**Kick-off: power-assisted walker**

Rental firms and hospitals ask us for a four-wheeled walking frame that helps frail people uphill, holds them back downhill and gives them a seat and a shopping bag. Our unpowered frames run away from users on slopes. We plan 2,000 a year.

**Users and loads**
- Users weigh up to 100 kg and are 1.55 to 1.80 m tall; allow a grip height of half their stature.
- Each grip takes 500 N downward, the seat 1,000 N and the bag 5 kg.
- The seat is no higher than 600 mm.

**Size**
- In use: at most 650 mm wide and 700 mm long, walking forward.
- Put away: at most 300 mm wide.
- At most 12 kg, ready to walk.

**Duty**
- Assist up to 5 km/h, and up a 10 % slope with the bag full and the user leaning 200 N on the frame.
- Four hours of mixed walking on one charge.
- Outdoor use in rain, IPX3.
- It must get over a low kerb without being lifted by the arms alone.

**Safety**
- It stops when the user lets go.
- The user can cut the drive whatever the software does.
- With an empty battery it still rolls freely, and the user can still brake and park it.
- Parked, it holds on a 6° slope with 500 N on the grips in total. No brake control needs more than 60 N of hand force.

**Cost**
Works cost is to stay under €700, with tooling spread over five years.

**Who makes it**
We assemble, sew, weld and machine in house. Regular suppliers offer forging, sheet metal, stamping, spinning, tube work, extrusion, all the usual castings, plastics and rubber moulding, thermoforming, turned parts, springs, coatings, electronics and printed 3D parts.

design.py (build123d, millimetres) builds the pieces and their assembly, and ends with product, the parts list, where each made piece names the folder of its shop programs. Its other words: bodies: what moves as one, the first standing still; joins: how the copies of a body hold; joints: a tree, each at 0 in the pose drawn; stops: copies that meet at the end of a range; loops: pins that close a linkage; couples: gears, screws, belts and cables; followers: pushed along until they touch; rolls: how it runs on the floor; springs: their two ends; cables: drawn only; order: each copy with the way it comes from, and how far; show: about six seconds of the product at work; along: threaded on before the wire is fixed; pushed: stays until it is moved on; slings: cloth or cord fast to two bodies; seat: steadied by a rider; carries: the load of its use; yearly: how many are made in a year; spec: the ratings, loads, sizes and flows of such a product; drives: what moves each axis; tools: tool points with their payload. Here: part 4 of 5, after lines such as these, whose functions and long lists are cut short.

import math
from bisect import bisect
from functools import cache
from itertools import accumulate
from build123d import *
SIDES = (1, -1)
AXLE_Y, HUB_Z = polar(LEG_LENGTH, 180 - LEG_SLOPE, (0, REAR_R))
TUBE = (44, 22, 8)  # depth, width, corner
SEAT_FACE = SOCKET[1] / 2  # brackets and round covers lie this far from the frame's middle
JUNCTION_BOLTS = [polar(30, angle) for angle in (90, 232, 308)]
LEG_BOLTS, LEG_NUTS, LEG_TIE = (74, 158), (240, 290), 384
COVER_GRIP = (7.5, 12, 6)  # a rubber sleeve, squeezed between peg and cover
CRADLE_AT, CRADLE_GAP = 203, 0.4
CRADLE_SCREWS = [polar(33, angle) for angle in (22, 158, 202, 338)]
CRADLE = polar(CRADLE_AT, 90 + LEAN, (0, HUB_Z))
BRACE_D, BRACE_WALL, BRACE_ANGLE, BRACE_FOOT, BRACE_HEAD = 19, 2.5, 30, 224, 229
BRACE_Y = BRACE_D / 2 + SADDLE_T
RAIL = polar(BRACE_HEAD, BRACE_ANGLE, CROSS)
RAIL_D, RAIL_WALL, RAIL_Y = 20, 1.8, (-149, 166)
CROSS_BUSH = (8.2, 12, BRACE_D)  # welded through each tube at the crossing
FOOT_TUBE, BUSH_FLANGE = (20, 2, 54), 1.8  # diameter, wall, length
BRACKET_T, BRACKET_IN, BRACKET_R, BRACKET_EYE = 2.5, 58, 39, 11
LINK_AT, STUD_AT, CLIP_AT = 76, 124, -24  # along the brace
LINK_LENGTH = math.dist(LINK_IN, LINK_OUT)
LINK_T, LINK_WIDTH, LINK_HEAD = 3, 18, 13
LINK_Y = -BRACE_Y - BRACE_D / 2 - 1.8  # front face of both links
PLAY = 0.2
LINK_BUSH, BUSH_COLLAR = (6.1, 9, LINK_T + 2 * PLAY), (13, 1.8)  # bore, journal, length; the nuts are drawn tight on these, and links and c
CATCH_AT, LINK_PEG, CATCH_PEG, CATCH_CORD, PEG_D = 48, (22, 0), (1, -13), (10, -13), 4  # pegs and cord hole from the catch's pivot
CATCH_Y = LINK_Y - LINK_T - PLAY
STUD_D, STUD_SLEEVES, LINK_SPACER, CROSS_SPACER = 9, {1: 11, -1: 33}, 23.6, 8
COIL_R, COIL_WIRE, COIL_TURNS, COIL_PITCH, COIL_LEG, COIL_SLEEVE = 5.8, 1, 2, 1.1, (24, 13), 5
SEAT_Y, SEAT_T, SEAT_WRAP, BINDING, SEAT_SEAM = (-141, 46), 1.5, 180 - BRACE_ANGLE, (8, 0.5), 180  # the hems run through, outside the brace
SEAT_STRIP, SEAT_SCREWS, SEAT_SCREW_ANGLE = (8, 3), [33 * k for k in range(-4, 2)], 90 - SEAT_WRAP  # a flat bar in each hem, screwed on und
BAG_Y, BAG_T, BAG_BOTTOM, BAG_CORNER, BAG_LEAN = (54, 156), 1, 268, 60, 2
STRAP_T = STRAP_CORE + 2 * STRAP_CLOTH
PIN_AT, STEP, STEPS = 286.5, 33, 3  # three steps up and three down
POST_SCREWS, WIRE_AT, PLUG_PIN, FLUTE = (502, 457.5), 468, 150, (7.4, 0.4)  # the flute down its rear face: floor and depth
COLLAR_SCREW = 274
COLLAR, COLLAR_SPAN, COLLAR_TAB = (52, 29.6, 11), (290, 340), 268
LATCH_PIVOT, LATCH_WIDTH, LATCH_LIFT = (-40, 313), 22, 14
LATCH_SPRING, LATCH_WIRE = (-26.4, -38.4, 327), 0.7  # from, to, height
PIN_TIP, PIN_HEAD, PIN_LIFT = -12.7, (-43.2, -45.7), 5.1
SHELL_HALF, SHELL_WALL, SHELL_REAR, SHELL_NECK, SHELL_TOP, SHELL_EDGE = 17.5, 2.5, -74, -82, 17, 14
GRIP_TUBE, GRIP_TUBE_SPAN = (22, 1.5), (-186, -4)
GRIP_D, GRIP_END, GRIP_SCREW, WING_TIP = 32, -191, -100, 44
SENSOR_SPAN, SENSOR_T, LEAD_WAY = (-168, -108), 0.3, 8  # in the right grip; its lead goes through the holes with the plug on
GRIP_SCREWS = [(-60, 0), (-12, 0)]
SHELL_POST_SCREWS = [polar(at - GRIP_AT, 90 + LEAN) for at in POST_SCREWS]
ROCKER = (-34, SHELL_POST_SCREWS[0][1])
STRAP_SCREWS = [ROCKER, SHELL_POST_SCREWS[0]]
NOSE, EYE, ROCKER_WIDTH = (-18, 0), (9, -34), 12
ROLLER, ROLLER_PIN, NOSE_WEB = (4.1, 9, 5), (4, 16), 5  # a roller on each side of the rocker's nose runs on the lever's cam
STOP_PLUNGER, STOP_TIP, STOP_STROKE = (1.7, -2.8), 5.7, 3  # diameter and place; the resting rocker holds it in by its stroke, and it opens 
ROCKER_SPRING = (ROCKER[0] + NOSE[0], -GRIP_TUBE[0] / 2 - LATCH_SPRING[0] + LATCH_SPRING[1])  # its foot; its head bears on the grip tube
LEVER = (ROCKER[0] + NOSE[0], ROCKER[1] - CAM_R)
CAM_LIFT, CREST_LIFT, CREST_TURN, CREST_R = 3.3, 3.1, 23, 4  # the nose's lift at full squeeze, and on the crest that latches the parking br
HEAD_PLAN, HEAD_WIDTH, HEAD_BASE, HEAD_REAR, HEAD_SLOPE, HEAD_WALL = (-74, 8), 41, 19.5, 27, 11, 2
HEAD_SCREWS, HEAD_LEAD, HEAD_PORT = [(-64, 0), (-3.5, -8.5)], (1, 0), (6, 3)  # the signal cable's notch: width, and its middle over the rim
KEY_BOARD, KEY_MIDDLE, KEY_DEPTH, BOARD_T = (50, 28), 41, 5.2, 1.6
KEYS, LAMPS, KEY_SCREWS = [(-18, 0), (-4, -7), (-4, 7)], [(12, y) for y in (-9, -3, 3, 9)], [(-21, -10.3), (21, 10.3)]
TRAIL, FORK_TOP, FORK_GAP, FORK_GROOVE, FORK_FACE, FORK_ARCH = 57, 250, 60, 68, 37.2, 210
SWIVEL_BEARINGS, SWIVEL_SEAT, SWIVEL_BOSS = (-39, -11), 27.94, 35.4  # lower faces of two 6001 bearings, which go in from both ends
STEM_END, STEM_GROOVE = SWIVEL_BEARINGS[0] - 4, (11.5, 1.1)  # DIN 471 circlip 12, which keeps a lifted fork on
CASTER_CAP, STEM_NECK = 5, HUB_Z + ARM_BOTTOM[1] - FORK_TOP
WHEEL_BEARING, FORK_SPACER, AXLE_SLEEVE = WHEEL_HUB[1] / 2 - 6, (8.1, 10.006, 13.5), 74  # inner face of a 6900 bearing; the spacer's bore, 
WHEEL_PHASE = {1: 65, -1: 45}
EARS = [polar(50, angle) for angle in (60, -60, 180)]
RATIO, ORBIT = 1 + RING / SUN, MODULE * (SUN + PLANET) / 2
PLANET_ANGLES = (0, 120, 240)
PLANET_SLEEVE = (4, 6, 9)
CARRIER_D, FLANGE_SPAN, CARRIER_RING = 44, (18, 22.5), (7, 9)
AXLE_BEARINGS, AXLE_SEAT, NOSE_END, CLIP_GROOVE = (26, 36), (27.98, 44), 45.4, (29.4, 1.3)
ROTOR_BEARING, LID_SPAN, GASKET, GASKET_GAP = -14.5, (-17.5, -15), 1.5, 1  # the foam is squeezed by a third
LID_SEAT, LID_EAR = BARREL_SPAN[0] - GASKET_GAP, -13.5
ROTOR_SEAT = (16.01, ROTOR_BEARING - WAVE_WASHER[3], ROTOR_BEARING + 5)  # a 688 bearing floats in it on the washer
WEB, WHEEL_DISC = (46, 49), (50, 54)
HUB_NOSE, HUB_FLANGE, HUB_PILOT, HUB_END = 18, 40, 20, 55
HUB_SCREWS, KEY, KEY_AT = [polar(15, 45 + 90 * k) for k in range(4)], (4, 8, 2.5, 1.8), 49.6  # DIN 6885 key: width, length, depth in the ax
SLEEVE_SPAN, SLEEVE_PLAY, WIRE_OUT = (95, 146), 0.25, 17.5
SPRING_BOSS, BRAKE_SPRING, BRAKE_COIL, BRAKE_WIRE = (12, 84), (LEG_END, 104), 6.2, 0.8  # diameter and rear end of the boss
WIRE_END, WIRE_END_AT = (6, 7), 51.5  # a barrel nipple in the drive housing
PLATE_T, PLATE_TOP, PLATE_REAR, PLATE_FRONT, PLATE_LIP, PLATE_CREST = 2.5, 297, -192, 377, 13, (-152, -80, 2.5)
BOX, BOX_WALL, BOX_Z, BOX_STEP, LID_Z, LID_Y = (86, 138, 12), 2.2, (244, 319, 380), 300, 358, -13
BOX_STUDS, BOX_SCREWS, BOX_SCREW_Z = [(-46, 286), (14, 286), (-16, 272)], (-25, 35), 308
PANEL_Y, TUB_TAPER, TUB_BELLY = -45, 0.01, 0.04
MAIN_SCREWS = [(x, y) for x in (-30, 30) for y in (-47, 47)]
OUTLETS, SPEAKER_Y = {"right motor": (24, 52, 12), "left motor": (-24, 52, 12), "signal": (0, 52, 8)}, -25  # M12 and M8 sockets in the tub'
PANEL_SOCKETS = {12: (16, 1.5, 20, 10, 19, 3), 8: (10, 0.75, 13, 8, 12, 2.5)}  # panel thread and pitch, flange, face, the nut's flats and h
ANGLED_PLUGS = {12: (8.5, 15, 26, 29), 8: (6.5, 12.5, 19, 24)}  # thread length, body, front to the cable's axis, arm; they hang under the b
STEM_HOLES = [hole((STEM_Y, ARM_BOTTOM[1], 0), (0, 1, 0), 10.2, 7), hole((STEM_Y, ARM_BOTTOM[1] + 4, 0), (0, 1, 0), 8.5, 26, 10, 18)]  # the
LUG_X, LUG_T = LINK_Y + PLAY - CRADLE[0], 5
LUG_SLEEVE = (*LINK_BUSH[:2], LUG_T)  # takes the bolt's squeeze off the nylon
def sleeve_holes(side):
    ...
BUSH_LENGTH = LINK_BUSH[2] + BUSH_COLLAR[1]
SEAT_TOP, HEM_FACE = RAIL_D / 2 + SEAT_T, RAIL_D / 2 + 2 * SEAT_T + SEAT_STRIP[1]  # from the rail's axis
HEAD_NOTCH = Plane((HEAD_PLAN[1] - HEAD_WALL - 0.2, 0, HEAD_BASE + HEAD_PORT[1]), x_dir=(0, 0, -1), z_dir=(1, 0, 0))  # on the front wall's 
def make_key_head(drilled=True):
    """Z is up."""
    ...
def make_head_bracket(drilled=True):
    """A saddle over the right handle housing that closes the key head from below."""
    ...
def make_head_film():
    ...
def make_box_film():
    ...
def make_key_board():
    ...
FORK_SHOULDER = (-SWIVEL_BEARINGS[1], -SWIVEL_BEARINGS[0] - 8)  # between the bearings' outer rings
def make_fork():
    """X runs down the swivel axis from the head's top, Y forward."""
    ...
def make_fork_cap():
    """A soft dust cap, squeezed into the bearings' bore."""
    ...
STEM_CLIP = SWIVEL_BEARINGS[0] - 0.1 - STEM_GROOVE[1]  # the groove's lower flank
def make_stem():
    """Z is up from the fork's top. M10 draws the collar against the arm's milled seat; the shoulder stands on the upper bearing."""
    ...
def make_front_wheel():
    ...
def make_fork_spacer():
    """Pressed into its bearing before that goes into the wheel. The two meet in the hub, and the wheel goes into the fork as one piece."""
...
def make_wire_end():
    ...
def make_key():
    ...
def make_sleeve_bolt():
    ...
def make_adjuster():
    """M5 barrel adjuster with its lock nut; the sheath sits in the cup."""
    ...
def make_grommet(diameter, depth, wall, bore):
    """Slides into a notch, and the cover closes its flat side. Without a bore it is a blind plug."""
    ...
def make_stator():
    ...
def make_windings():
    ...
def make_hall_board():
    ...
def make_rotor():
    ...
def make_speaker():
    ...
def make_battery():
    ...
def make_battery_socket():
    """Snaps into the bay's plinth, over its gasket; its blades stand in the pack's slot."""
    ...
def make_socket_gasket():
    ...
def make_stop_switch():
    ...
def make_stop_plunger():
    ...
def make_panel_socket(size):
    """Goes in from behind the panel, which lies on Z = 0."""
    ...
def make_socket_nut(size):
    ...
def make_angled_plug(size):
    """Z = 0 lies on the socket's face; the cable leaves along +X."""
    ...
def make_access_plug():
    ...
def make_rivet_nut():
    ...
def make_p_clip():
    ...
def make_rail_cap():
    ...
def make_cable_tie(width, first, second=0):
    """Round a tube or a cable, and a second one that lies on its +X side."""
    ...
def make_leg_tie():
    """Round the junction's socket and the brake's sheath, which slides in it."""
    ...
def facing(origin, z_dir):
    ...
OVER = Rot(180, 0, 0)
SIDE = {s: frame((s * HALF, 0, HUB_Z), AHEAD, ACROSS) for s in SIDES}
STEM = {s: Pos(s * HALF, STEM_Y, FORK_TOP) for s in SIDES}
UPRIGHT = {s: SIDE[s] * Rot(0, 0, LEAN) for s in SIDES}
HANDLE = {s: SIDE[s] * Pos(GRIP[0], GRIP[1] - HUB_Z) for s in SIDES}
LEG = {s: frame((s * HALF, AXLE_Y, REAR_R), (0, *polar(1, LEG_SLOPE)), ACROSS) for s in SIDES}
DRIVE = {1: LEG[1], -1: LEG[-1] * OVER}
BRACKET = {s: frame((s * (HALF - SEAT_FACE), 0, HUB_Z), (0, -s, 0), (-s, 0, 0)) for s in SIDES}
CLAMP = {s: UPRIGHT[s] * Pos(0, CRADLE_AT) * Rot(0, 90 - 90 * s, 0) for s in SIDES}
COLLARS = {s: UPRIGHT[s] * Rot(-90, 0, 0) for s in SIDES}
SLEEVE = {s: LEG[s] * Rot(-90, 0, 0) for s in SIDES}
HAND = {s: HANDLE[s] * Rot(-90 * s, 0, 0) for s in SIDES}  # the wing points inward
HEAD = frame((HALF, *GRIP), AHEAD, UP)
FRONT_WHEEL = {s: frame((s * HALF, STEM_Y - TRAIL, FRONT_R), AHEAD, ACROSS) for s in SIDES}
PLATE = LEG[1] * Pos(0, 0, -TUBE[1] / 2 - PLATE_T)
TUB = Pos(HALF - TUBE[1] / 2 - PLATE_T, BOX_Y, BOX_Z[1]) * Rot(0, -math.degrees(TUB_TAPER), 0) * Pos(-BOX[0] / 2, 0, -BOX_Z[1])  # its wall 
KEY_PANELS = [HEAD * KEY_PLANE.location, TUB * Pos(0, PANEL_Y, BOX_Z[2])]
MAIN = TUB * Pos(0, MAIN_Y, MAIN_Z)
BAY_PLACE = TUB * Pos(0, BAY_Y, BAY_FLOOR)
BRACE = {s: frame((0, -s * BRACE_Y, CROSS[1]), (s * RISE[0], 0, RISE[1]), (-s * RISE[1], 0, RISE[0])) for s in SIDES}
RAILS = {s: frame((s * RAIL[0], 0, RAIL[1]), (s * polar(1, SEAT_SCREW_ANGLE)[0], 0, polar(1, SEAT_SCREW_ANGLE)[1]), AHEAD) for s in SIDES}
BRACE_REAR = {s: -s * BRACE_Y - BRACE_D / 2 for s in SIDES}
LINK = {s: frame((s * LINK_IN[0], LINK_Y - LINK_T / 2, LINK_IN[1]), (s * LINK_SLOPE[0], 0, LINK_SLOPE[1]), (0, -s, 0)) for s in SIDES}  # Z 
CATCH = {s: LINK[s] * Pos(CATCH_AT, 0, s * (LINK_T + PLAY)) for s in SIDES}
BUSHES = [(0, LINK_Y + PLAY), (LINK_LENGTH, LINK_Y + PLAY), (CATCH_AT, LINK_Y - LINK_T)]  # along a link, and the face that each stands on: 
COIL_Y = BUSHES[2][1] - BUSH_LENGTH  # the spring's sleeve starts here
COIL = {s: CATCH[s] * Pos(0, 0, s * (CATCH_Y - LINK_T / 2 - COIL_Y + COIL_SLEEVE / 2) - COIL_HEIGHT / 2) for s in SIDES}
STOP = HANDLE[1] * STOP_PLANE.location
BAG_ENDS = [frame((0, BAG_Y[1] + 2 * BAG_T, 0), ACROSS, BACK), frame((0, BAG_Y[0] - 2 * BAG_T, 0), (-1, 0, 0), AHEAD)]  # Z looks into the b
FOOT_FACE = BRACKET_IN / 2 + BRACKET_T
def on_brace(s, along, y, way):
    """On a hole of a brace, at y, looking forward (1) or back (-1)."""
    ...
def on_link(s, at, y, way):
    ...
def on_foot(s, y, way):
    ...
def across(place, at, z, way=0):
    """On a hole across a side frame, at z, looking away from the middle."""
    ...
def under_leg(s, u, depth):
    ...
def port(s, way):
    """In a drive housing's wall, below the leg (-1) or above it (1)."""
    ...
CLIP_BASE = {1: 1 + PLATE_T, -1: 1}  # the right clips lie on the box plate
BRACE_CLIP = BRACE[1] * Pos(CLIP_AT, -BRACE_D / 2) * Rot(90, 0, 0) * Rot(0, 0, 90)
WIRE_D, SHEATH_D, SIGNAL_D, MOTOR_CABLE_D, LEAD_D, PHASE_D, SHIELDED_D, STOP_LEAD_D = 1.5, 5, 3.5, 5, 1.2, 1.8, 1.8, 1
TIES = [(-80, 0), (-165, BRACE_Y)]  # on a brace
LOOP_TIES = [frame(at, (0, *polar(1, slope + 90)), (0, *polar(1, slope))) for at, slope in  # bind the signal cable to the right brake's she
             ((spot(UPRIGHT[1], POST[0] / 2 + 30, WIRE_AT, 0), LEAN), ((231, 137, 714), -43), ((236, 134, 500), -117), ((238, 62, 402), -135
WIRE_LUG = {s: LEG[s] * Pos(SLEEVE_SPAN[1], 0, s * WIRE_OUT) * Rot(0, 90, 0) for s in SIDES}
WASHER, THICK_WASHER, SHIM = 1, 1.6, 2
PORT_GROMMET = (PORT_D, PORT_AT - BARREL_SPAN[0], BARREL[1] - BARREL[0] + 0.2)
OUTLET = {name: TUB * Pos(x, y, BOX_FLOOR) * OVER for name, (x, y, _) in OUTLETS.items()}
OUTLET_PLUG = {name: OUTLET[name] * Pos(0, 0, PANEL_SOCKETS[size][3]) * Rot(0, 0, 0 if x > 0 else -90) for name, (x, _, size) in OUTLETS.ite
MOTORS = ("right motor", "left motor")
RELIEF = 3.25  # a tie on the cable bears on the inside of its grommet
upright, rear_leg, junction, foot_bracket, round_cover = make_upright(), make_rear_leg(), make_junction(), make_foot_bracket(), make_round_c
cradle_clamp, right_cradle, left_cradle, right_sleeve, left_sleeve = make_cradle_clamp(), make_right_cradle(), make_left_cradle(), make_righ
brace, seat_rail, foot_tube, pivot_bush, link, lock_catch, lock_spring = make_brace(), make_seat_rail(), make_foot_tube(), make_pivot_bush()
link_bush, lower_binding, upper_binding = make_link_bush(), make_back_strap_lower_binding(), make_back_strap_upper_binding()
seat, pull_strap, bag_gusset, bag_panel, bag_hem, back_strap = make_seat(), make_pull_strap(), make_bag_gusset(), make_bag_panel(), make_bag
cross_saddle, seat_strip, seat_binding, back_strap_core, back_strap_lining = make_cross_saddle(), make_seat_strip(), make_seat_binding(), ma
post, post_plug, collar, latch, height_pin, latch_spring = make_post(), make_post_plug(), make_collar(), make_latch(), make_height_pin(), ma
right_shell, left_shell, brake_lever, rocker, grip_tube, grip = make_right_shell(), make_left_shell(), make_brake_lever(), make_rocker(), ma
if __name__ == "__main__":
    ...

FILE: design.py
    key_head, head_bracket, head_film, key_board = make_key_head(), make_head_bracket(), make_head_film(), make_key_board()
    fork, fork_cap, stem, front_wheel, front_tyre, fork_spacer = make_fork(), make_fork_cap(), make_stem(), make_front_wheel(), make_front_tyre(), make_fork_spacer()
    drive_housing, drive_lid, lid_gasket = make_drive_housing(), make_drive_lid(), make_lid_gasket()
    ring_gear, planet, sun_shaft, rotor_hub, axle, carrier_ring = make_ring_gear(), make_planet(), make_sun_shaft(), make_rotor_hub(), make_axle(), make_carrier_ring()
    wheel_hub, rear_wheel, rear_tyre, wheel_cap, brake_spring = make_wheel_hub(), make_rear_wheel(), make_rear_tyre(), make_wheel_cap(), make_brake_spring()
    box_plate, tub, hood, battery_lid, box_film, main_board = make_box_plate(), make_tub(), make_hood(), make_battery_lid(), make_box_film(), make_main_board()
    stator, windings, hall_board, rotor, speaker, battery, battery_socket = make_stator(), make_windings(), make_hall_board(), make_rotor(), make_speaker(), make_battery(), make_battery_socket()
    rivet_nut, p_clip, rail_cap, adjuster, sleeve_bolt, wire_end, key = make_rivet_nut(), make_p_clip(), make_rail_cap(), make_adjuster(), make_sleeve_bolt(), make_wire_end(), make_key()
    leg_tie, access_plug, stop_switch, stop_plunger = make_leg_tie(), make_access_plug(), make_stop_switch(), make_stop_plunger()
    inner, outer = ({size: make(size) for size in BEARINGS} for make in (make_inner_ring, make_outer_ring))
    washer_6, spacer_12 = make_ring(6.4, 12, THICK_WASHER), make_ring(12.1, 16, SHIM)
    screw, nut, dowel, wave_washer = make_screw, make_lock_nut, make_dowel, make_wave_washer()

    assembly = Compound(children=[
        Pos(0, 0, RAIL[1]) * seat,  # Seat-1
        *[Pos(0, y - way * BINDING[0] / 2, RAIL[1]) * Rot(0, 0, 90 - 90 * way) * seat_binding for y, way in zip(SEAT_Y, (-1, 1))],  # Seat binding
        Pos(0, 0, RAIL[1]) * pull_strap,  # Pull strap-1

        *[SIDE[s] * junction for s in SIDES],  # Junction
        *[UPRIGHT[s] * upright for s in SIDES],  # Upright
        *[LEG[s] * rear_leg for s in SIDES],  # Rear leg
        *[BRACKET[s] * foot_bracket for s in SIDES],  # Foot bracket
        *[across(SIDE[s], at, -s * (SEAT_FACE + BRACKET_T)) * screw("ISO7380 M6x40") for s in SIDES for at in JUNCTION_BOLTS],  # Junction bolt
        *[across(SIDE[s], at, s * SEAT_FACE) * nut(6) for s in SIDES for at in JUNCTION_BOLTS],  # Junction nut
        *[across(UPRIGHT[s], (0, at), s * SEAT_FACE) * make_ring(*COVER_GRIP) for s in SIDES for at in (0, CRADLE_AT)],  # Cover sleeve
        *[across(UPRIGHT[s], (0, at), s * SEAT_FACE) * round_cover for s in SIDES for at in (0, CRADLE_AT)],  # Round cover
        *[CLAMP[s] * cradle_clamp for s in SIDES],  # Cradle clamp
        SIDE[1] * Pos(CRADLE[0], CRADLE[1] - HUB_Z) * right_cradle,  # Right cradle-1
        SIDE[-1] * Pos(CRADLE[0], CRADLE[1] - HUB_Z) * left_cradle,  # Left cradle-1
        *[CLAMP[s] * Pos(*at, SEAT_FACE) * screw("TAPPING 4.2x25") for s in SIDES for at in CRADLE_SCREWS],  # Cradle screw
        SLEEVE[1] * right_sleeve,  # Right sleeve-1
        SLEEVE[-1] * left_sleeve,  # Left sleeve-1
        *[LEG[s] * Pos(u, TUBE[0] / 2) * Rot(-90, 0, 0) * screw("ISO4762 M5x55") for s in SIDES for u in LEG_BOLTS],  # Leg bolt
        *[under_leg(s, u, 0) * nut(5) for s in SIDES for u in LEG_BOLTS],  # Leg nut
        *[under_leg(s, u, 0) * rivet_nut for s in SIDES for u in LEG_NUTS],  # Leg rivet nut
        *[under_leg(s, LEG_NUTS[1], CLIP_BASE[s]) * p_clip for s in SIDES],  # Leg clip
        *[under_leg(s, LEG_NUTS[1], CLIP_BASE[s] + 2) * screw("ISO7380 M5x16") for s in SIDES],  # Leg clip screw

        *[BRACE[s] * brace for s in SIDES],  # Brace
        *[on_brace(s, 0, BRACE_REAR[s], 1) * make_ring(*CROSS_BUSH) for s in SIDES],  # Cross bush
        *[RAILS[s] * seat_rail for s in SIDES],  # Seat rail
        *[facing((s * RAIL[0], y, RAIL[1]), (0, y, 0)) * rail_cap for s in SIDES for y in RAIL_Y],  # Rail cap
        *[on_foot(-s, -FOOT_TUBE[2] / 2, 1) * foot_tube for s in SIDES],  # Foot tube
        *[on_foot(-s, way * (FOOT_TUBE[2] / 2 + BUSH_FLANGE), -way) * pivot_bush for s in SIDES for way in SIDES],  # Pivot bush
        *[on_foot(s, FOOT_FACE, 1) * screw("ISO4014 M8x75") for s in SIDES],  # Foot bolt
        *[on_foot(s, -FOOT_FACE, -1) * nut(8) for s in SIDES],  # Foot nut
        on_brace(1, 0, -2 * BRACE_Y - CROSS_SPACER, -1) * screw("ISO4014 M8x65"),  # Cross bolt-1
        on_brace(1, 0, -2 * BRACE_Y, -1) * make_ring(8.2, 13, CROSS_SPACER),  # Cross spacer-1
        *[BRACE[s] * Pos(0, way * BRACE_Y) * Rot(90 * way, 0, 0) * cross_saddle for s in SIDES for way in SIDES],  # Cross saddle
        on_brace(1, 0, 2 * BRACE_Y + 0.05, 1) * nut(8),  # Cross nut-1
        BRACE_CLIP * rivet_nut,  # Brace rivet nut-1
        BRACE_CLIP * Pos(0, 0, 1) * p_clip,  # Brace clip-1
        BRACE_CLIP * Pos(0, 0, 3) * screw("ISO4017 M5x12"),  # Brace clip screw-1
        *[BRACE[s] * Pos(*at) * Rot(0, -90, 0) * make_cable_tie(3.6, BRACE_D, MOTOR_CABLE_D) for s in SIDES for at in TIES],  # Cable tie
        *[place * make_cable_tie(2.5, SHEATH_D, SIGNAL_D) for place in LOOP_TIES],  # Loop tie
        *[port(s, -1) * Pos(0, 0, -RELIEF) * make_cable_tie(2.5, MOTOR_CABLE_D) for s in SIDES],  # Motor cable tie
        HEAD * HEAD_NOTCH.location * Pos(0, 0, -RELIEF) * Rot(0, 0, 90) * make_cable_tie(2.5, SIGNAL_D),  # Signal cable tie-1
        *[LEG[s] * Pos(LEG_TIE, 0) * Rot(0, 90 - 90 * s, 0) * leg_tie for s in SIDES],  # Leg tie

        *[LINK[s] * Pos(0, 0, -LINK_T / 2) * link for s in SIDES],  # Link
        on_link(1, (0, 0), BRACE_REAR[1] + BRACE_D, 1) * screw("ISO7380 M6x35"),  # Right link bolt-1
        on_link(-1, (0, 0), BRACE_REAR[-1] + BRACE_D, 1) * screw("ISO7380 M6x60"),  # Left link bolt-1
        on_link(1, (0, 0), BRACE_REAR[1], -1) * washer_6,  # Link washer-1
        on_link(-1, (0, 0), BRACE_REAR[-1], -1) * make_ring(6.2, 12, LINK_SPACER),  # Link spacer-1
        *[on_link(s, (LINK_LENGTH, 0), LINK_Y + PLAY + LUG_T, 1) * screw("ISO7380 M6x20") for s in SIDES],  # Lug bolt
        *[on_link(s, (LINK_LENGTH, 0), LINK_Y + PLAY, 1) * make_ring(*LUG_SLEEVE) for s in SIDES],  # Lug sleeve
        *[on_link(s, (x, 0), y, -1) * link_bush for s in SIDES for x, y in BUSHES],  # Link bush
        *[on_link(s, (x, 0), y - BUSH_LENGTH, -1) * nut(6) for s in SIDES for x, y in BUSHES[:2]],  # Link nut
        *[CATCH[s] * Pos(0, 0, -LINK_T / 2) * lock_catch for s in SIDES],  # Lock catch
        *[on_link(s, (CATCH_AT, 0), LINK_Y, 1) * screw("ISO7380 M6x25") for s in SIDES],  # Catch bolt
        *[on_link(s, (CATCH_AT, 0), COIL_Y, -1) * make_ring(*LINK_BUSH[:2], COIL_SLEEVE) for s in SIDES],  # Spring sleeve
        *[on_link(s, (CATCH_AT, 0), COIL_Y - COIL_SLEEVE, -1) * nut(6) for s in SIDES],  # Catch nut
        *[COIL[s] * lock_spring for s in SIDES],  # Lock spring
        *[on_link(s, (CATCH_AT + LINK_PEG[0], LINK_PEG[1]), LINK_Y, -1) * dowel(PEG_D, 14) for s in SIDES],  # Link peg
        *[on_link(s, (CATCH_AT + CATCH_PEG[0], CATCH_PEG[1]), CATCH_Y, -1) * dowel(PEG_D, 12) for s in SIDES],  # Catch peg
        on_brace(1, STUD_AT, BRACE_REAR[1], -1) * make_ring(6.1, STUD_D, STUD_SLEEVES[1]),  # Right stud-1
        on_brace(-1, STUD_AT, BRACE_REAR[-1], -1) * make_ring(6.1, STUD_D, STUD_SLEEVES[-1]),  # Left stud-1
        on_brace(1, STUD_AT, BRACE_REAR[1] - STUD_SLEEVES[1], -1) * screw("ISO4017 M6x40"),  # Right stud bolt-1
        on_brace(-1, STUD_AT, BRACE_REAR[-1] - STUD_SLEEVES[-1], -1) * screw("ISO4017 M6x65"),  # Left stud bolt-1
        *[on_brace(s, STUD_AT, BRACE_REAR[s] + BRACE_D, 1) * nut(6) for s in SIDES],  # Stud nut

        *[RAILS[s] * seat_strip for s in SIDES],  # Seat strip
        *[RAILS[s] * Pos(HEM_FACE, 0, y) * Rot(0, 90, 0) * screw("TAPPING 3.5x13") for s in SIDES for y in SEAT_SCREWS],  # Seat screw
        Pos(0, BAG_Y[0], 0) * bag_gusset,  # Bag gusset-1
        *[end * Pos(0, 0, BAG_T) * bag_panel for end in BAG_ENDS],  # Bag panel
        *[end * bag_hem for end in BAG_ENDS],  # Bag hem

        *[COLLARS[s] * collar for s in SIDES],  # Collar
        *[UPRIGHT[s] * Pos(-COLLAR[0] / 2 + 0.15, COLLAR_SCREW) * Rot(0, -90, 0) * screw("TAPPING 4.2x9.5") for s in SIDES],  # Collar screw
        *[UPRIGHT[s] * latch for s in SIDES],  # Latch
        *[across(UPRIGHT[s], LATCH_PIVOT, s * (0.1 - COLLAR[1] / 2)) * screw("ISO7045 M4x35") for s in SIDES],  # Latch screw
        *[across(UPRIGHT[s], LATCH_PIVOT, s * (COLLAR[1] / 2 - 0.1)) * nut(4) for s in SIDES],  # Latch nut
        *[UPRIGHT[s] * Pos(LATCH_SPRING[1], LATCH_SPRING[2]) * Rot(0, 90, 0) * latch_spring for s in SIDES],  # Latch spring
        *[UPRIGHT[s] * Pos(PIN_HEAD[0], PIN_AT) * Rot(0, 90, 0) * height_pin for s in SIDES],  # Height pin
        *[UPRIGHT[s] * post for s in SIDES],  # Post
        *[UPRIGHT[s] * post_plug for s in SIDES],  # Post plug
        *[UPRIGHT[s] * Pos(0, PLUG_PIN, -8) * dowel(4, 16) for s in SIDES],  # Plug pin
        *[HANDLE[s] * right_shell for s in SIDES],  # Right shell
        *[HANDLE[s] * left_shell for s in SIDES],  # Left shell
        *[HANDLE[s] * Rot(90 + 90 * s, 0, 0) * grip_tube for s in SIDES],  # Grip tube
        HANDLE[1] * Pos(SENSOR_SPAN[0], 0) * Rot(0, 90, 0) * make_ring(GRIP_TUBE[0], GRIP_TUBE[0] + 2 * SENSOR_T, SENSOR_SPAN[1] - SENSOR_SPAN[0]),  # Grip sensor-1
        *[HAND[s] * grip for s in SIDES],  # Grip
        *[across(HANDLE[s], (GRIP_SCREW, 0), -s * (GRIP_D / 2 - 1.5)) * screw("TAPPING 4.2x9.5") for s in SIDES],  # Grip screw
        *[HANDLE[s] * Pos(*LEVER) * brake_lever for s in SIDES],  # Brake lever
        *[HANDLE[s] * Pos(*LEVER, -15) * dowel(6, 30) for s in SIDES],  # Lever pin
        *[HANDLE[s] * Pos(*ROCKER) * rocker for s in SIDES],  # Rocker
        *[HANDLE[s] * Pos(*ROCKER) * Pos(*NOSE, -ROLLER_PIN[1] / 2) * dowel(*ROLLER_PIN) for s in SIDES],  # Rocker pin
        *[across(HANDLE[s] * Pos(*ROCKER), NOSE, way * (NOSE_WEB / 2 + PLAY)) * make_ring(*ROLLER) for s in SIDES for way in SIDES],  # Rocker roller
        STOP * stop_switch,  # Stop switch-1
        STOP * Pos(STOP_PLUNGER[1], 0) * Rot(-90, 0, 0) * stop_plunger,  # Stop plunger-1
        *[HANDLE[s] * Pos(*ROCKER_SPRING) * Rot(-90, 0, 0) * latch_spring for s in SIDES],  # Rocker spring
        *[HANDLE[s] * Pos(*ROCKER) * Pos(*EYE, -5) * dowel(5, 10) for s in SIDES],  # Wire nipple
        *[across(HANDLE[s], at, -s * SHELL_HALF) * screw("ISO7045 M5x50") for s in SIDES for at in STRAP_SCREWS],  # Strap screw
        *[across(HANDLE[s], at, s * (SHELL_HALF + STRAP_T)) * make_ring(5.3, 10, WASHER) for s in SIDES for at in STRAP_SCREWS],  # Strap washer
        *[across(HANDLE[s], at, s * (SHELL_HALF + STRAP_T + WASHER)) * nut(5) for s in SIDES for at in STRAP_SCREWS],  # Strap nut
        *[across(HANDLE[s], at, -s * SHELL_HALF) * screw("ISO7045 M5x45") for s, at in ((1, SHELL_POST_SCREWS[1]), (-1, SHELL_POST_SCREWS[1]), (-1, GRIP_SCREWS[0]))],  # Shell screw
        *[across(HANDLE[s], at, s * SHELL_HALF) * nut(5) for s, at in ((1, SHELL_POST_SCREWS[1]), (-1, SHELL_POST_SCREWS[1]), (-1, GRIP_SCREWS[0]))],  # Shell nut

        HEAD * head_bracket,  # Head bracket-1
        *[across(HANDLE[1], at, HEAD_WIDTH / 2) * screw("ISO7045 M5x50") for at in GRIP_SCREWS],  # Bracket screw
        *[across(HANDLE[1], at, -HEAD_WIDTH / 2) * nut(5) for at in GRIP_SCREWS],  # Bracket nut
        HEAD * key_head,  # Key head-1
        HEAD * HEAD_NOTCH.location * make_grommet(*HEAD_PORT, HEAD_WALL + 0.2, SIGNAL_D + 0.1),  # Head grommet-1
        *[HEAD * Pos(*at, HEAD_BASE + 0.4) * OVER * screw("TAPPING 2.2x6.5") for at in HEAD_SCREWS],  # Head screw
        KEY_PANELS[0] * head_film,  # Head film-1
        KEY_PANELS[1] * box_film,  # Box film-1
        *[panel * Pos(0, 0, -KEY_DEPTH - BOARD_T) * key_board for panel in KEY_PANELS],  # Key board
        *[panel * Pos(*at, -KEY_DEPTH - BOARD_T) * OVER * screw("TAPPING 2.2x6.5") for panel in KEY_PANELS for at in KEY_SCREWS],  # Key board screw
        Pos(0, 0, 0) * back_strap,  # Back strap-1
        Pos(0, 0, 0) * back_strap_core,  # Back strap core-1
        Pos(0, 0, 0) * back_strap_lining,  # Back strap lining-1
        Pos(0, 0, 0) * lower_binding,  # Back strap lower binding-1
        Pos(0, 0, 0) * upper_binding,  # Back strap upper binding-1

        *[STEM[s] * stem for s in SIDES],  # Stem
        *[STEM[s] * Pos(0, 0, z) * inner["6001"] for s in SIDES for z in SWIVEL_BEARINGS],  # Swivel inner ring
        *[STEM[s] * Pos(0, 0, z) * outer["6001"] for s in SIDES for z in SWIVEL_BEARINGS],  # Swivel outer ring
        *[STEM[s] * Pos(0, 0, -FORK_SHOULDER[1]) * make_ring(12.1, 16, FORK_SHOULDER[1] - FORK_SHOULDER[0]) for s in SIDES],  # Swivel spacer
        *[STEM[s] * Pos(0, 0, STEM_CLIP + 0.05) * make_circlip(STEM_GROOVE[0], 15.4, 1) for s in SIDES],  # Stem circlip
        *[STEM[s] * Rot(0, 90, 0) * fork for s in SIDES],  # Fork
        *[STEM[s] * fork_cap for s in SIDES],  # Fork cap
        *[FRONT_WHEEL[s] * Rot(0, 0, WHEEL_PHASE[s]) * front_wheel for s in SIDES],  # Front wheel
        *[FRONT_WHEEL[s] * Rot(0, 0, WHEEL_PHASE[s]) * front_tyre for s in SIDES],  # Front tyre
        *[across(FRONT_WHEEL[s], (0, 0), way * WHEEL_BEARING) * inner["6900"] for s in SIDES for way in SIDES],  # Wheel inner ring
        *[across(FRONT_WHEEL[s], (0, 0), way * WHEEL_BEARING) * outer["6900"] for s in SIDES for way in SIDES],  # Wheel outer ring
        *[across(FRONT_WHEEL[s], (0, 0), 0, way) * fork_spacer for s in SIDES for way in SIDES],  # Fork spacer
        *[across(FRONT_WHEEL[s], (0, 0), FORK_FACE) * sleeve_bolt for s in SIDES],  # Axle sleeve
        *[across(FRONT_WHEEL[s], (0, 0), -FORK_FACE) * washer_6 for s in SIDES],  # Axle washer
        *[across(FRONT_WHEEL[s], (0, 0), -FORK_FACE - THICK_WASHER) * screw("ISO7380 M6x16") for s in SIDES],  # Axle screw

        *[DRIVE[s] * drive_housing for s in SIDES],  # Drive housing
        *[DRIVE[s] * Pos(0, 0, LID_SEAT - (GASKET - GASKET_GAP) / 2) * lid_gasket for s in SIDES],  # Lid gasket
        *[DRIVE[s] * drive_lid for s in SIDES],  # Drive lid
        *[across(DRIVE[s], at, LID_EAR) * screw("ISO7380 M4x12") for s in SIDES for at in EARS],  # Lid screw
        *[port(s, -1) * make_grommet(*PORT_GROMMET, MOTOR_CABLE_D + 0.2) for s in SIDES],  # Motor grommet
        *[port(s, 1) * make_grommet(*PORT_GROMMET, 0) for s in SIDES],  # Blind grommet
        *[DRIVE[s] * stator for s in SIDES],  # Motor stator
        *[DRIVE[s] * windings for s in SIDES],  # Motor windings
        *[DRIVE[s] * hall_board for s in SIDES],  # Motor Hall sensors
        *[DRIVE[s] * rotor for s in SIDES],  # Motor rotor
        *[DRIVE[s] * rotor_hub for s in SIDES],  # Rotor hub
        *[DRIVE[s] * sun_shaft for s in SIDES],  # Sun shaft
        *[DRIVE[s] * Pos(0, 0, ROTOR_BEARING) * inner["688"] for s in SIDES],  # Rotor inner ring
        *[DRIVE[s] * Pos(0, 0, ROTOR_BEARING) * outer["688"] for s in SIDES],  # Rotor outer ring
        *[DRIVE[s] * Pos(0, 0, ROTOR_SEAT[1]) * wave_washer for s in SIDES],  # Wave washer
        *[DRIVE[s] * Pos(0, 0, FLANGE_SPAN[0]) * inner["685"] for s in SIDES],  # Pilot inner ring
        *[DRIVE[s] * Pos(0, 0, FLANGE_SPAN[0]) * outer["685"] for s in SIDES],  # Pilot outer ring
        *[DRIVE[s] * ring_gear for s in SIDES],  # Ring gear
        *[DRIVE[s] * Rot(0, 0, angle) * Pos(ORBIT, 0) * planet for s in SIDES for angle in PLANET_ANGLES],  # Planet
        *[DRIVE[s] * Pos(*at, FLANGE_SPAN[1] - 16) * dowel(4, 16) for s in SIDES for at in PLANETS],  # Planet pin
        *[DRIVE[s] * Pos(*at, CARRIER_RING[1]) * make_ring(*PLANET_SLEEVE) for s in SIDES for at in PLANETS],  # Planet sleeve
        *[DRIVE[s] * carrier_ring for s in SIDES],  # Carrier ring
        *[DRIVE[s] * axle for s in SIDES],  # Axle
        *[DRIVE[s] * Pos(0, 0, z) * inner["6001"] for s in SIDES for z in AXLE_BEARINGS],  # Axle inner ring
        *[DRIVE[s] * Pos(0, 0, z) * outer["6001"] for s in SIDES for z in AXLE_BEARINGS],  # Axle outer ring
        *[DRIVE[s] * Pos(0, 0, AXLE_BEARINGS[0] + 8) * spacer_12 for s in SIDES],  # Axle spacer
        *[DRIVE[s] * Pos(0, 0, AXLE_BEARINGS[0] - 1.2) * make_circlip(23.6, CLIP_GROOVE[0], 1.2) for s in SIDES],  # Bore circlip
        *[DRIVE[s] * key for s in SIDES],  # Hub key
        *[DRIVE[s] * wheel_hub for s in SIDES],  # Wheel hub
        *[DRIVE[s] * Pos(0, 0, HUB_END) * make_ring(5.3, 15, WASHER) for s in SIDES],  # Hub washer
        *[DRIVE[s] * Pos(0, 0, HUB_END + WASHER) * screw("ISO7380 M5x10") for s in SIDES],  # Hub screw
        *[DRIVE[s] * rear_wheel for s in SIDES],  # Rear wheel
        *[DRIVE[s] * rear_tyre for s in SIDES],  # Rear tyre
        *[DRIVE[s] * Pos(*at, WHEEL_DISC[1]) * screw("ISO7380 M4x8") for s in SIDES for at in HUB_SCREWS],  # Wheel screw
        *[DRIVE[s] * wheel_cap for s in SIDES],  # Wheel cap
        *[DRIVE[s] * Pos(WIRE_END_AT, 0, WIRE_OUT) * wire_end for s in SIDES],  # Wire end
        *[DRIVE[s] * Pos(BRAKE_SPRING[0], 0, WIRE_OUT) * Rot(0, 90, 0) * brake_spring for s in SIDES],  # Brake spring
        *[WIRE_LUG[s] * adjuster for s in SIDES],  # Adjuster

        PLATE * box_plate,  # Box plate-1
        under_leg(1, LEG_NUTS[0], CLIP_BASE[1]) * screw("ISO7380 M5x16"),  # Plate screw-1
        *[PLATE * Pos(*at, PLATE_T) * OVER * dowel(4, 10) for at in PLATE_STUDS],  # Plate stud

        *[TUB * Pos(BOX[0] / 2 - (BOX_Z[1] - z) * TUB_TAPER - BOX_WALL, y, z) * Rot(0, -90 + math.degrees(TUB_TAPER), 0) * nut(4) for y, z in BOX_STUDS],  # Tub nut
        TUB * tub,  # Tub-1
        TUB * hood,  # Hood-1
        TUB * battery_lid,  # Battery lid-1
        *[TUB * Pos(x, y, BOX_SCREW_Z) * Rot(0, math.copysign(90, x), 0) * screw("ISO7380 M3x6") for x in TUB_FACES for y in BOX_SCREWS],  # Box screw
        *[TUB * Pos(s * TAB_X, y, BOX_SCREW_Z) * Rot(0, 90 * s, 0) * make_turned([(1.5, 0), (1.5, -TAB_T), (2, -TAB_T), (2, 0)]) for s in SIDES for y in BOX_SCREWS],  # Box insert
        MAIN * main_board,  # Main board-1
        *[MAIN * Pos(*at, BOARD_T) * screw("TAPPING 2.9x9.5") for at in MAIN_SCREWS],  # Main board screw
        TUB * Pos(0, SPEAKER_Y, BOX_FLOOR + 1) * speaker,  # Loudspeaker-1
        *[OUTLET[name] * make_panel_socket(12) for name in MOTORS],  # Motor socket
        *[OUTLET[name] * Pos(0, 0, BOX_WALL) * make_socket_nut(12) for name in MOTORS],  # Motor socket nut
        *[OUTLET_PLUG[name] * make_angled_plug(12) for name in MOTORS],  # Motor plug
        OUTLET["signal"] * make_panel_socket(8),  # Signal socket-1
        OUTLET["signal"] * Pos(0, 0, BOX_WALL) * make_socket_nut(8),  # Signal socket nut-1
        OUTLET_PLUG["signal"] * make_angled_plug(8),  # Signal plug-1
        *[TUB * facing(at, TUB_INWARD) * access_plug for at in ACCESS],  # Access plug
        BAY_PLACE * battery_socket,  # Battery socket-1
        BAY_PLACE * make_socket_gasket(),  # Socket gasket-1
        BAY_PLACE * battery,  # Battery-1
    ])


# ---- The product

def made(name, material, finish, **more):
    return {name: {"folder": name.lower().replace(" ", "_"), "material": material, "finish": finish, **more}}


def bought(what, *names, **more):
    return {name: {"bought": what, **more} for name in names}


def thread(male, d, pitch, start, end):
    return {"male": male, "d": d, "pitch": pitch, "from": list(start), "to": list(end)}


def tapped(holes):
    """The threads among drilled holes."""
    return [thread(False, h["tap"], PITCHES[h["tap"]], h["at"], Vector(h["at"]) + Vector(h["along"]) * h["tap_depth"]) for h in holes if "tap" in h]


def outlet(name, size, kind, grams):
    """A sealed panel socket with its nut, and the angled plug that is moulded on the cable."""
    (outside, pitch, _, face, _, high), reach = PANEL_SOCKETS[size], ANGLED_PLUGS[size][0]
    socket, brass = kind.format("sealed panel socket with leads, rear mount"), {"material": "brass, nickel plated", "finish": "nickel"}
    return {**bought(socket, f"{name} socket", **brass, grams=grams[0], threads=[thread(True, outside, pitch, (0, 0, 0), (0, 0, face)), thread(False, size, 1, (0, 0, face - reach - 0.5), (0, 0, face))]),
            **bought(socket, f"{name} socket nut", **brass, grams=grams[1], threads=[thread(False, outside, pitch, (0, 0, 0), (0, 0, high))]),
            **bought(kind.format("angled plug moulded on its cable"), f"{name} plug", material="TPU, brass", finish=BLACK, grams=grams[2], threads=[thread(True, size, 1, (0, 0, -reach), (0, 0, 0))])}


PITCHES = {4: 0.7, 5: 0.8, 6: 1, 8: 1.25, 10: 1.5}
EXTRUSION, CASTING, STEEL, GLASS_NYLON, ACETAL = "aluminium 6063-T6", "aluminium A380", "mild steel S235", "PA6-GF30", "acetal (POM)"
GRAVITY_CASTING = "aluminium A356"  # the foundry delivers it in the T6 temper
STRONG_STEEL = "structural steel S355"
RED, BLACK_PAINT, BLACK, CLOTH = "#b8200f paint", "#121214 paint", "#202024 plastic", "#19191c fabric"
MOTOR = "frameless brushless motor 70 x 10, bore 40, 0.75 N m, 24 V winding, Hall sensors"
PIECES = {
    **made("Junction", GRAVITY_CASTING, BLACK_PAINT, threads=tapped(STEM_HOLES)), **made("Upright", EXTRUSION, RED), **made("Rear leg", EXTRUSION, RED),
    **made("Foot bracket", STEEL, BLACK_PAINT), **made("Round cover", "ASA", BLACK), **made("Cradle clamp", GLASS_NYLON, BLACK),
    **made("Right cradle", GLASS_NYLON, BLACK), **made("Left cradle", GLASS_NYLON, BLACK),
    **made("Right sleeve", GLASS_NYLON, BLACK, threads=tapped(sleeve_holes(1))), **made("Left sleeve", GLASS_NYLON, BLACK, threads=tapped(sleeve_holes(-1))),
    **made("Brace", STRONG_STEEL, BLACK_PAINT), **made("Seat rail", STRONG_STEEL, BLACK_PAINT), **made("Foot tube", STEEL, BLACK_PAINT), **made("Pivot bush", ACETAL, BLACK), **made("Cross saddle", ACETAL, BLACK),
    **made("Link", STEEL, "#3a3b3e paint"), **made("Lock catch", STEEL, BLACK_PAINT), **made("Lock spring", "spring steel", "zinc steel", flexible=True),
    **made("Link bush", "free-cutting steel 11SMnPb30", "zinc steel"),
    **made("Seat", "fabric", CLOTH), **made("Pull strap", "fabric", CLOTH), **made("Bag gusset", "fabric", CLOTH),
    **made("Bag hem", "fabric", CLOTH), **made("Seat binding", "fabric", CLOTH), **made("Seat strip", EXTRUSION, "aluminium"),
    **made("Back strap", "fabric", CLOTH), **made("Back strap lining", "fabric", CLOTH), **made("Back strap core", "PP", BLACK, flexible=True),
    **made("Post", EXTRUSION, "aluminium"), **made("Post plug", GLASS_NYLON, BLACK), **made("Collar", GLASS_NYLON, BLACK), **made("Latch", GLASS_NYLON, BLACK),
    **made("Height pin", "cold-heading steel C10C", "zinc steel"), **made("Latch spring", "stainless steel 304", "stainless steel"),
    **made("Rocker spring", "stainless steel 304", "stainless steel", folder="latch_spring"),
    **made("Right shell", GLASS_NYLON, BLACK), **made("Left shell", GLASS_NYLON, BLACK), **made("Brake lever", GLASS_NYLON, BLACK), **made("Rocker", GLASS_NYLON, BLACK),
    **made("Grip tube", EXTRUSION, "aluminium"), **made("Grip", "TPE", "#2b2b2e rubber"),
    **made("Key head", "ASA", "#d01c14 plastic"), **made("Head bracket", "ASA", BLACK),
    **made("Head film", "PET", "#a39c9a plastic", flexible=True), **made("Box film", "PET", "#15161a plastic", flexible=True),  # clear film, printed from behind but for the lamps' windows
    **made("Key board", "FR4", "green"), **made("Main board", "FR4", "green"),
    **made("Stem", "steel C45", "zinc steel", threads=[thread(True, 10, 1.5, (0, 0, STEM_NECK + 20), (0, 0, STEM_NECK + 3))]),
    **made("Fork", GLASS_NYLON, BLACK), **made("Fork cap", "TPE", BLACK), **made("Front wheel", GLASS_NYLON, BLACK), **made("Fork spacer", "aluminium 6061-T6", "aluminium"),
    **made("Front tyre", "foam", "#1c1c1e rubber"),  # microcellular polyurethane, 0.45 g/cm3
    **made("Drive housing", CASTING, BLACK_PAINT, threads=tapped(HOUSING_HOLES + EAR_HOLES)), **made("Drive lid", CASTING, "#1e1e20 paint"), **made("Lid gasket", "foam", "black rubber"),
    **made("Rotor hub", "aluminium 6061-T6", "aluminium"), **made("Sun shaft", "steel C45", "steel"),
    **made("Ring gear", "PA6", "#e6e0cc plastic"), **made("Planet", ACETAL, "white plastic"), **made("Carrier ring", STEEL, "zinc steel"), **made("Axle", "steel C45", "blackened steel", threads=tapped(AXLE_HOLES)),
    **made("Rear wheel", GLASS_NYLON, BLACK), **made("Rear tyre", "rubber NR", "#2e2e31 rubber"), **made("Wheel cap", "ASA", "#b8281a plastic"),
    **made("Wheel hub", "free-cutting steel 11SMnPb30", "zinc steel", threads=tapped(HUB_HOLES)), **made("Brake spring", "stainless steel 304", "stainless steel"),
    **made("Box plate", "aluminium 5052-H32", "#1e1e20 paint"), **made("Tub", "PC-ABS V0", "#26272c plastic"), **made("Hood", "PC-ABS V0", "#26272c plastic"), **made("Battery lid", "PC-ABS V0", "#26272c plastic"),

    **bought(MOTOR, "Motor stator", material="laminated silicon steel", finish="steel", grams=132),  # with the copper in its slots
    **bought(MOTOR, "Motor windings", material="copper, potted", finish="copper", grams=60),  # the end turns
    **bought(MOTOR, "Motor rotor", material="steel ring with neodymium magnets", finish="nickel", grams=71.6),
    **bought(MOTOR, "Motor Hall sensors", material="glass-epoxy board", finish="green", grams=2.9),
    **bought("lithium-ion pack 21.6 V 2.5 Ah, 20 A, 6 x 18650, keyed, with protection board and thermistor", "Battery", material="cells in a PC-ABS case", finish=BLACK, grams=340),
    **bought("blade socket for a battery pack, potted, 3 poles, 20 A, snap-in", "Battery socket", material="PBT, brass", finish=BLACK, grams=5),
    **bought("panel gasket of the blade socket, closed-cell EPDM foam 1.5", "Socket gasket", material="foam", finish="black rubber"),
    **bought("loudspeaker 36 mm with a film cone, splash-proof, 8 ohm, 0.5 W", "Loudspeaker", material="steel, plastic film", finish="black plastic", grams=9),
    **bought("capacitive touch electrode with a guard layer behind it and a shielded lead, self-adhesive copper on film, 60 x 69", "Grip sensor", material="PET film", finish="copper", grams=2, flexible=True),
    **bought("sealed long-stroke microswitch 13.3 x 7 x 5.3, IP67, pin plunger with 3.5 mm travel, switching 0.5 from its free position, 1.5 N, normally open, 30 V 0.1 A, two pegs, two moulded-in leads", "Stop switch", "Stop plunger", material="PBT", finish=BLACK),
    **bought("knitted polyester net, off the roll, hot-cut", "Bag panel", material="fabric", finish=CLOTH),
    **bought("polyester binding tape 16 x 0.5, off the roll", "Back strap lower binding", "Back strap upper binding", material="fabric", finish=CLOTH),
    # All bearings are greased and sealed on both sides (2RS).
    **bought("BEARING 6001", "Swivel inner ring", "Swivel outer ring", "Axle inner ring", "Axle outer ring"), **bought("BEARING 6900", "Wheel inner ring", "Wheel outer ring"),
    **bought("BEARING 688", "Rotor inner ring", "Rotor outer ring"), **bought("BEARING 685", "Pilot inner ring", "Pilot outer ring"),
    **bought("ISO7380 M6x40", "Junction bolt"), **bought("ISO7380 M6x35", "Right link bolt"), **bought("ISO7380 M6x60", "Left link bolt"), **bought("ISO7380 M6x25", "Catch bolt"),
    **bought("ISO7380 M6x20", "Lug bolt"), **bought("ISO7380 M6x16", "Axle screw", finish="zinc steel"), **bought("ISO7380 M5x16", "Leg clip screw", "Plate screw", finish="blackened steel"), **bought("ISO7380 M4x12", "Lid screw", finish="blackened steel"),
    **{name: {"bought": f"hexagon bolt M8 x {length} with a plain shank, class 10.9, ISO 4014", "material": "alloy steel 10.9", "finish": "zinc steel",
              "threads": [thread(True, 8, 1.25, (0, 0, 22 - length), (0, 0, -length))]} for name, length in (("Foot bolt", 75), ("Cross bolt", 65))},
    **bought("ISO4017 M6x40", "Right stud bolt"), **bought("ISO4017 M6x65", "Left stud bolt"), **bought("ISO4017 M5x12", "Brace clip screw"),
    **bought("ISO4762 M5x55", "Leg bolt", finish="blackened steel"), **bought("ISO7045 M5x50", "Strap screw", "Bracket screw", finish="blackened steel"),
    **bought("ISO7045 M5x45", "Shell screw", finish="blackened steel"), **bought("ISO7045 M4x35", "Latch screw", finish="blackened steel"),
    **bought("TAPPING 4.2x25", "Cradle screw"), **bought("TAPPING 4.2x9.5", "Collar screw", "Grip screw", finish="blackened steel"), **bought("TAPPING 3.5x13", "Seat screw", finish="blackened steel"),
    **bought("TAPPING 2.9x9.5", "Main board screw"), **bought("TAPPING 2.2x6.5", "Key board screw", "Head screw"),
    **bought("ISO7380 M5x10", "Hub screw"), **bought("ISO7380 M4x8", "Wheel screw"), **bought("ISO7380 M3x6", "Box screw", finish="blackened steel"), **bought("INSERT M3x3", "Box insert"),
    **bought("ISO7040 M8", "Foot nut", "Cross nut"), **bought("ISO7040 M6", "Junction nut", "Link nut", "Catch nut", "Stud nut"),
    **bought("ISO7040 M5", "Leg nut", "Strap nut", "Shell nut", "Bracket nut", finish="blackened steel"), **bought("ISO10511 M4", "Latch nut", "Tub nut", finish="blackened steel"),
    **bought("ISO7089 M5", "Strap washer"), **bought("ISO7089 M6", "Axle washer", "Link washer"), **bought("STUD M4x10", "Plate stud", finish=BLACK_PAINT),
    **bought("ISO2338 4x12", "Catch peg"), **bought("ISO2338 4x14", "Link peg"), **bought("ISO2338 4x16", "Plug pin", "Planet pin", "Rocker pin"), **bought("ISO2338 6x30", "Lever pin"),
    **{name: {"bought": f"round spacer {size}, steel", "material": "steel", "finish": "blackened steel"} for name, size in (
        ("Cross spacer", "8.2 x 13 x 8"), ("Cross bush", "8.2 x 12 x 19"), ("Link spacer", "6.2 x 12 x 23.6"), ("Spring sleeve", "6.1 x 9 x 5"), ("Right stud", "6.1 x 9 x 11"), ("Left stud", "6.1 x 9 x 33"),
        ("Axle spacer", "12.1 x 16 x 2"), ("Swivel spacer", "12.1 x 16 x 20"), ("Planet sleeve", "4 x 6 x 9"), ("Lug sleeve", "6.1 x 9 x 5"), ("Rocker roller", "4.1 x 9 x 5"))},
    **bought("large or penny washer ISO7093 M5, 15 x 1, zinc steel", "Hub washer", material="mild steel", finish="zinc steel"),
    **bought("wave spring washer for bearing 625, 15.6 x 12.8 x 0.2, 20 N", "Wave washer", material="spring steel", finish="bright steel", grams=0.1, flexible=True),
    **bought("parallel key DIN6885 A 4 x 4 x 8, steel C45", "Hub key", material="steel C45", finish="bright steel"),
    **bought("shaft circlip DIN 471 12 x 1", "Stem circlip", material="spring steel", finish="blackened steel", flexible=True),
    **bought("bore circlip DIN 472 28 x 1.2", "Bore circlip", material="spring steel", finish="blackened steel", flexible=True),
    **bought("blind rivet nut M5, flat head, sheet 0.5-3, steel", "Leg rivet nut", "Brace rivet nut", material="zinc steel", finish="zinc steel", threads=[thread(False, 5, 0.8, (0, 0, -6.5), (0, 0, -12))]),
    **bought(f"wheel axle sleeve bolt 8 x {AXLE_SLEEVE}, M6 inside", "Axle sleeve", material="steel", finish="zinc steel", threads=[thread(False, 6, 1, (0, 0, -AXLE_SLEEVE), (0, 0, 20 - AXLE_SLEEVE))]),
    **bought("brake cable barrel adjuster M5 with lock nut", "Adjuster", material="steel", finish="zinc steel", threads=[thread(True, 5, 0.8, (0, 0, 0), (0, 0, -12))]),
    **bought("screw nipple 5 x 10 for a brake wire", "Wire nipple", material="steel", finish="zinc steel"),
    **bought("barrel nipple 6 x 7, cast on a brake wire 1.5", "Wire end", material="zinc", finish="zinc"),
    **bought("rubber sleeve 7.5 x 12 x 6", "Cover sleeve", material="rubber EPDM", finish="black rubber"),
    **bought("tube end cap over tube dia. 20", "Rail cap", material="LDPE", finish=BLACK),
    **bought("nylon P-clip 5 mm, M5", "Leg clip", "Brace clip", material="PA6", finish=BLACK),
    **bought("cable tie 3.6 x 140, nylon, 180 N", "Cable tie", material="PA6", finish=BLACK, flexible=True),
    **bought("cable tie 3.6 x 200, nylon, 180 N", "Leg tie", material="PA6", finish=BLACK, flexible=True),
    **bought("nylon tie 2.5 wide, 80 N, drawn tight round a cable", "Loop tie", "Motor cable tie", "Signal cable tie", material="PA6", finish=BLACK),
    **bought("slide-in grommet for a U-notch 8 wide, bore 5, 3.7 mm wall", "Motor grommet", material="rubber EPDM", finish="black rubber"),
    **bought("slide-in grommet for a U-notch 6 wide, bore 3.5, 2.2 mm wall", "Head grommet", material="rubber EPDM", finish="black rubber"),
    **bought("blind slide-in grommet for a U-notch 8 wide, 3.7 mm wall", "Blind grommet", material="rubber EPDM", finish="black rubber"),
    **bought("closed rubber grommet for a 12 mm hole, 2.2 mm wall", "Access plug", material="rubber EPDM", finish="black rubber"),
    **outlet("Motor", 12, "M12 {}, 3 power and 5 signal pins, 50 V, 10 A", (17, 3, 20)), **outlet("Signal", 8, "M8 {}, 5 pins, B-coded, 30 V, 3 A", (5.8, 1, 6)),
}

NAMES = {1: "right", -1: "left"}
PER_SIDE = {**dict.fromkeys(("Round cover", "Cover sleeve", "Leg bolt", "Leg nut", "Leg rivet nut", "Rail cap", "Pivot bush", "Cross saddle", "Cable tie", "Link nut", "Strap screw", "Strap washer",
                             "Strap nut", "Swivel inner ring", "Swivel outer ring", "Wheel inner ring", "Wheel outer ring", "Fork spacer", "Axle inner ring", "Axle outer ring", "Rocker roller"), 2),
            **dict.fromkeys(("Junction bolt", "Junction nut", "Lid screw", "Planet", "Planet pin", "Planet sleeve", "Link bush"), 3), "Cradle screw": 4, "Wheel screw": 4, "Seat screw": len(SEAT_SCREWS)}


def own(s, *names):
    """The copies on one side. A name that starts with a space is that of a handed piece."""
    count = lambda name: PER_SIDE.get(name, 1)
    return [f"{NAMES[s].title()}{name}-1" if name[0] == " " else f"{name}-{(s < 0) * count(name) + k + 1}" for name in names for k in range(count(name))]


def one(s, name, k=0):
    return own(s, name)[k]


def numbered(name, *numbers):
    return [f"{name}-{k}" for k in numbers]


SHELL_FIXINGS = {name: {1: numbered(name, 1), -1: numbered(name, 2, 3)} for name in ("Shell screw", "Shell nut")}
HEAD_COPIES = ["Head bracket-1", "Key head-1", "Head grommet-1", "Signal cable tie-1", "Grip sensor-1", "Stop switch-1", "Head film-1", "Key board-1", *numbered("Key board screw", 1, 2), *[f"{name}-{k}" for name in ("Head screw", "Bracket screw", "Bracket nut") for k in (1, 2)]]
SOCKETS, SOCKET_NUTS, PLUGS = ([*numbered(f"Motor {name}", 1, 2), f"Signal {name}-1"] for name in ("socket", "socket nut", "plug"))
BOX_COPIES = ["Box plate-1", "Plate screw-1", "Tub-1", "Hood-1", "Battery lid-1", "Box film-1", "Key board-2", "Main board-1", "Loudspeaker-1", "Battery socket-1", "Socket gasket-1", "Battery-1", *numbered("Key board screw", 3, 4), *SOCKETS, *SOCKET_NUTS, *PLUGS,
              *[f"{name}-{k}" for name in ("Plate stud", "Tub nut", "Access plug") for k in (1, 2, 3)], *[f"{name}-{k}" for name in ("Box screw", "Box insert", "Main board screw") for k in (1, 2, 3, 4)]]
BAG_COPIES = ["Bag gusset-1", *numbered("Bag panel", 1, 2), *numbered("Bag hem", 1, 2)]
SEAT_CLOTH = ["Seat-1", *numbered("Seat binding", 1, 2)]
STRAP_COPIES = ["Back strap-1", "Back strap core-1", "Back strap lining-1", "Back strap lower binding-1", "Back strap upper binding-1"]
BRACES = {1: "rear brace", -1: "front brace"}


def side_bodies(s):
    bodies = {
        "frame": own(s, "Junction", "Upright", "Rear leg", "Foot bracket", "Junction bolt", "Junction nut", "Round cover", "Cover sleeve", "Cradle clamp", " cradle", "Cradle screw", "Leg bolt", "Leg nut",
                     "Leg rivet nut", "Leg clip", "Leg clip screw", "Leg tie", "Foot bolt", "Foot nut", "Lug bolt", "Lug sleeve", "Collar", "Collar screw", "Latch screw", "Latch nut", "Latch spring", "Stem", "Swivel inner ring",
                     "Swivel spacer", "Stem circlip", "Wave washer", "Motor cable tie", "Drive housing", "Lid gasket", "Drive lid", "Lid screw", "Motor grommet", "Blind grommet", "Motor stator", "Motor windings", "Motor Hall sensors",
                     "Rotor outer ring", "Ring gear", "Axle outer ring", "Bore circlip", "Brake spring", "Wire end") + [one(s, "Link bush", 1), one(s, "Link nut", 1)] + (BOX_COPIES + numbered("Loop tie", 3, 4) if s > 0 else []),
        "link": own(s, "Link", "Link peg", "Catch bolt", "Spring sleeve", "Catch nut", "Lock spring") + [one(s, "Link bush", 2)],
        "catch": own(s, "Lock catch", "Catch peg"),
        "latch": own(s, "Latch"),
        "height pin": own(s, "Height pin"),
        "handle": own(s, "Post", "Post plug", "Plug pin", "Right shell", "Left shell", "Grip tube", "Grip", "Grip screw", "Lever pin", "Rocker spring", "Strap screw", "Strap washer", "Strap nut")
        + SHELL_FIXINGS["Shell screw"][s] + SHELL_FIXINGS["Shell nut"][s] + (HEAD_COPIES + [*STRAP_COPIES, *numbered("Loop tie", 1, 2)] if s > 0 else []),
        "lever": own(s, "Brake lever"),
        "rocker": own(s, "Rocker", "Rocker pin", "Rocker roller", "Wire nipple"),  # the rollers turn on their pin
        **({"stop plunger": ["Stop plunger-1"]} if s > 0 else {}),
        "brake": own(s, " sleeve", "Adjuster"),
        "caster": own(s, "Fork", "Fork cap", "Swivel outer ring", "Wheel inner ring", "Fork spacer", "Axle sleeve", "Axle washer", "Axle screw"),
        "front wheel": own(s, "Front wheel", "Front tyre", "Wheel outer ring"),
        "rear wheel": own(s, "Axle", "Planet pin", "Planet sleeve", "Carrier ring", "Pilot outer ring", "Axle inner ring", "Axle spacer", "Hub key", "Wheel hub", "Hub washer", "Hub screw",
                          "Rear wheel", "Rear tyre", "Wheel screw", "Wheel cap"),
        "rotor": own(s, "Sun shaft", "Rotor hub", "Motor rotor", "Rotor inner ring", "Pilot inner ring"),
        **{f"planet {k + 1}": [copy] for k, copy in enumerate(own(s, "Planet"))},
    }
    brace = own(s, "Brace", "Cross bush", "Cross saddle", "Seat rail", "Rail cap", "Foot tube", "Pivot bush", "Cable tie", " link bolt", " stud", " stud bolt", "Stud nut", "Seat strip", "Seat screw") + [one(s, "Link bush"), one(s, "Link nut")]
    rear = ["Cross bolt-1", "Cross spacer-1", "Cross nut-1", "Brace rivet nut-1", "Brace clip-1", "Brace clip screw-1", "Link washer-1", *SEAT_CLOTH, "Pull strap-1", *BAG_COPIES]
    return {**{f"{NAMES[s]} {name}": copies for name, copies in bodies.items()}, BRACES[s]: brace + (rear if s > 0 else ["Link spacer-1"])}


def side_joins(s):
    kinds = {
        "weld": [("Cross bush", "Brace"), ("Seat rail", "Brace"), ("Foot tube", "Brace")],
        "press": [("Rail cap", "Seat rail"), ("Pivot bush", "Foot tube"), ("Link peg", "Link"), ("Catch peg", "Lock catch"), ("Lug sleeve", " cradle"), ("Rocker pin", "Rocker"), ("Plug pin", "Post"), ("Grip", "Grip tube"), ("Swivel outer ring", "Fork"),
                  ("Fork cap", "Fork"), ("Wheel outer ring", "Front wheel"), ("Rotor hub", "Sun shaft"), ("Rotor inner ring", "Sun shaft"),
                  ("Pilot outer ring", "Axle"), ("Planet pin", "Axle"), ("Planet pin", "Carrier ring"), ("Axle outer ring", "Drive housing")],
        "clamp": [("Cradle clamp", "Upright"), (" cradle", "Upright")],
        "glue": [("Upright", "Junction"), ("Rear leg", "Junction"), ("Motor stator", "Drive housing"), ("Motor rotor", "Rotor hub")],
        "snap": [("Wheel cap", "Rear wheel"), ("Bore circlip", "Drive housing"), ("Stem circlip", "Stem")],
        "overmould": [("Front tyre", "Front wheel"), ("Rear tyre", "Rear wheel")],
        "crimp": [("Leg rivet nut", "Rear leg")],
        "tie": [("Cable tie", "Brace"), ("Leg tie", "Junction")],
    }
    covers = [[other, one(s, "Cover sleeve", k), "press"] for k, peg in enumerate(("Junction", "Cradle clamp")) for other in (one(s, peg), one(s, "Round cover", k))]
    spacers = [[*pair, "press"] for pair in zip(own(s, "Fork spacer"), own(s, "Wheel inner ring"))]
    return [[copy, one(s, other), kind] for kind, pairs in kinds.items() for name, other in pairs for copy in own(s, name)] + covers + spacers


JOINS = [*side_joins(1), *side_joins(-1), ["Brace rivet nut-1", "Brace-1", "crimp"], ["Link spacer-1", "Brace-2", "weld"],
         *[[f"Bag hem-{k}", other, "sew"] for k in (1, 2) for other in ("Bag gusset-1", f"Bag panel-{k}")], *[[cloth, "Seat-1", "sew"] for cloth in SEAT_CLOTH[1:]], ["Pull strap-1", "Seat-1", "rests"],
         *[[cloth, "Back strap core-1", "sew"] for cloth in STRAP_COPIES[:3:2]], *[[tape, "Back strap-1", "sew"] for tape in STRAP_COPIES[3:]],
         ["Grip sensor-1", "Grip tube-1", "glue"], ["Head film-1", "Key head-1", "glue"], ["Box film-1", "Hood-1", "glue"], ["Loudspeaker-1", "Tub-1", "glue"], ["Battery socket-1", "Hood-1", "snap"], ["Battery lid-1", "Hood-1", "snap"],
         ["Tub-1", "Box plate-1", "glue"],  # a bead of sealant round each stud
         *[[f"Box insert-{k}", "Hood-1", "press"] for k in (1, 2, 3, 4)],  # melted in
         *[[f"Plate stud-{k}", "Box plate-1", "press"] for k in (1, 2, 3)], *[[f"Access plug-{k}", "Tub-1", "snap"] for k in (1, 2, 3)]]


def joint(name, on, at, axis, moves=None, kind="hinge", **more):
    return {"name": name, "type": kind, "on": on, "moves": moves or name, "at": list(at), "axis": list(axis), **more}


LEFTWARD = (-1, 0, 0)
TRAVEL = STEP * STEPS
ROCKER_END = round(1.2 * math.degrees(CAM_LIFT / -NOSE[0]), 1)
WIRE_RATIO = round(math.radians(-EYE[1]), 3)  # mm of wire for a degree of the rocker
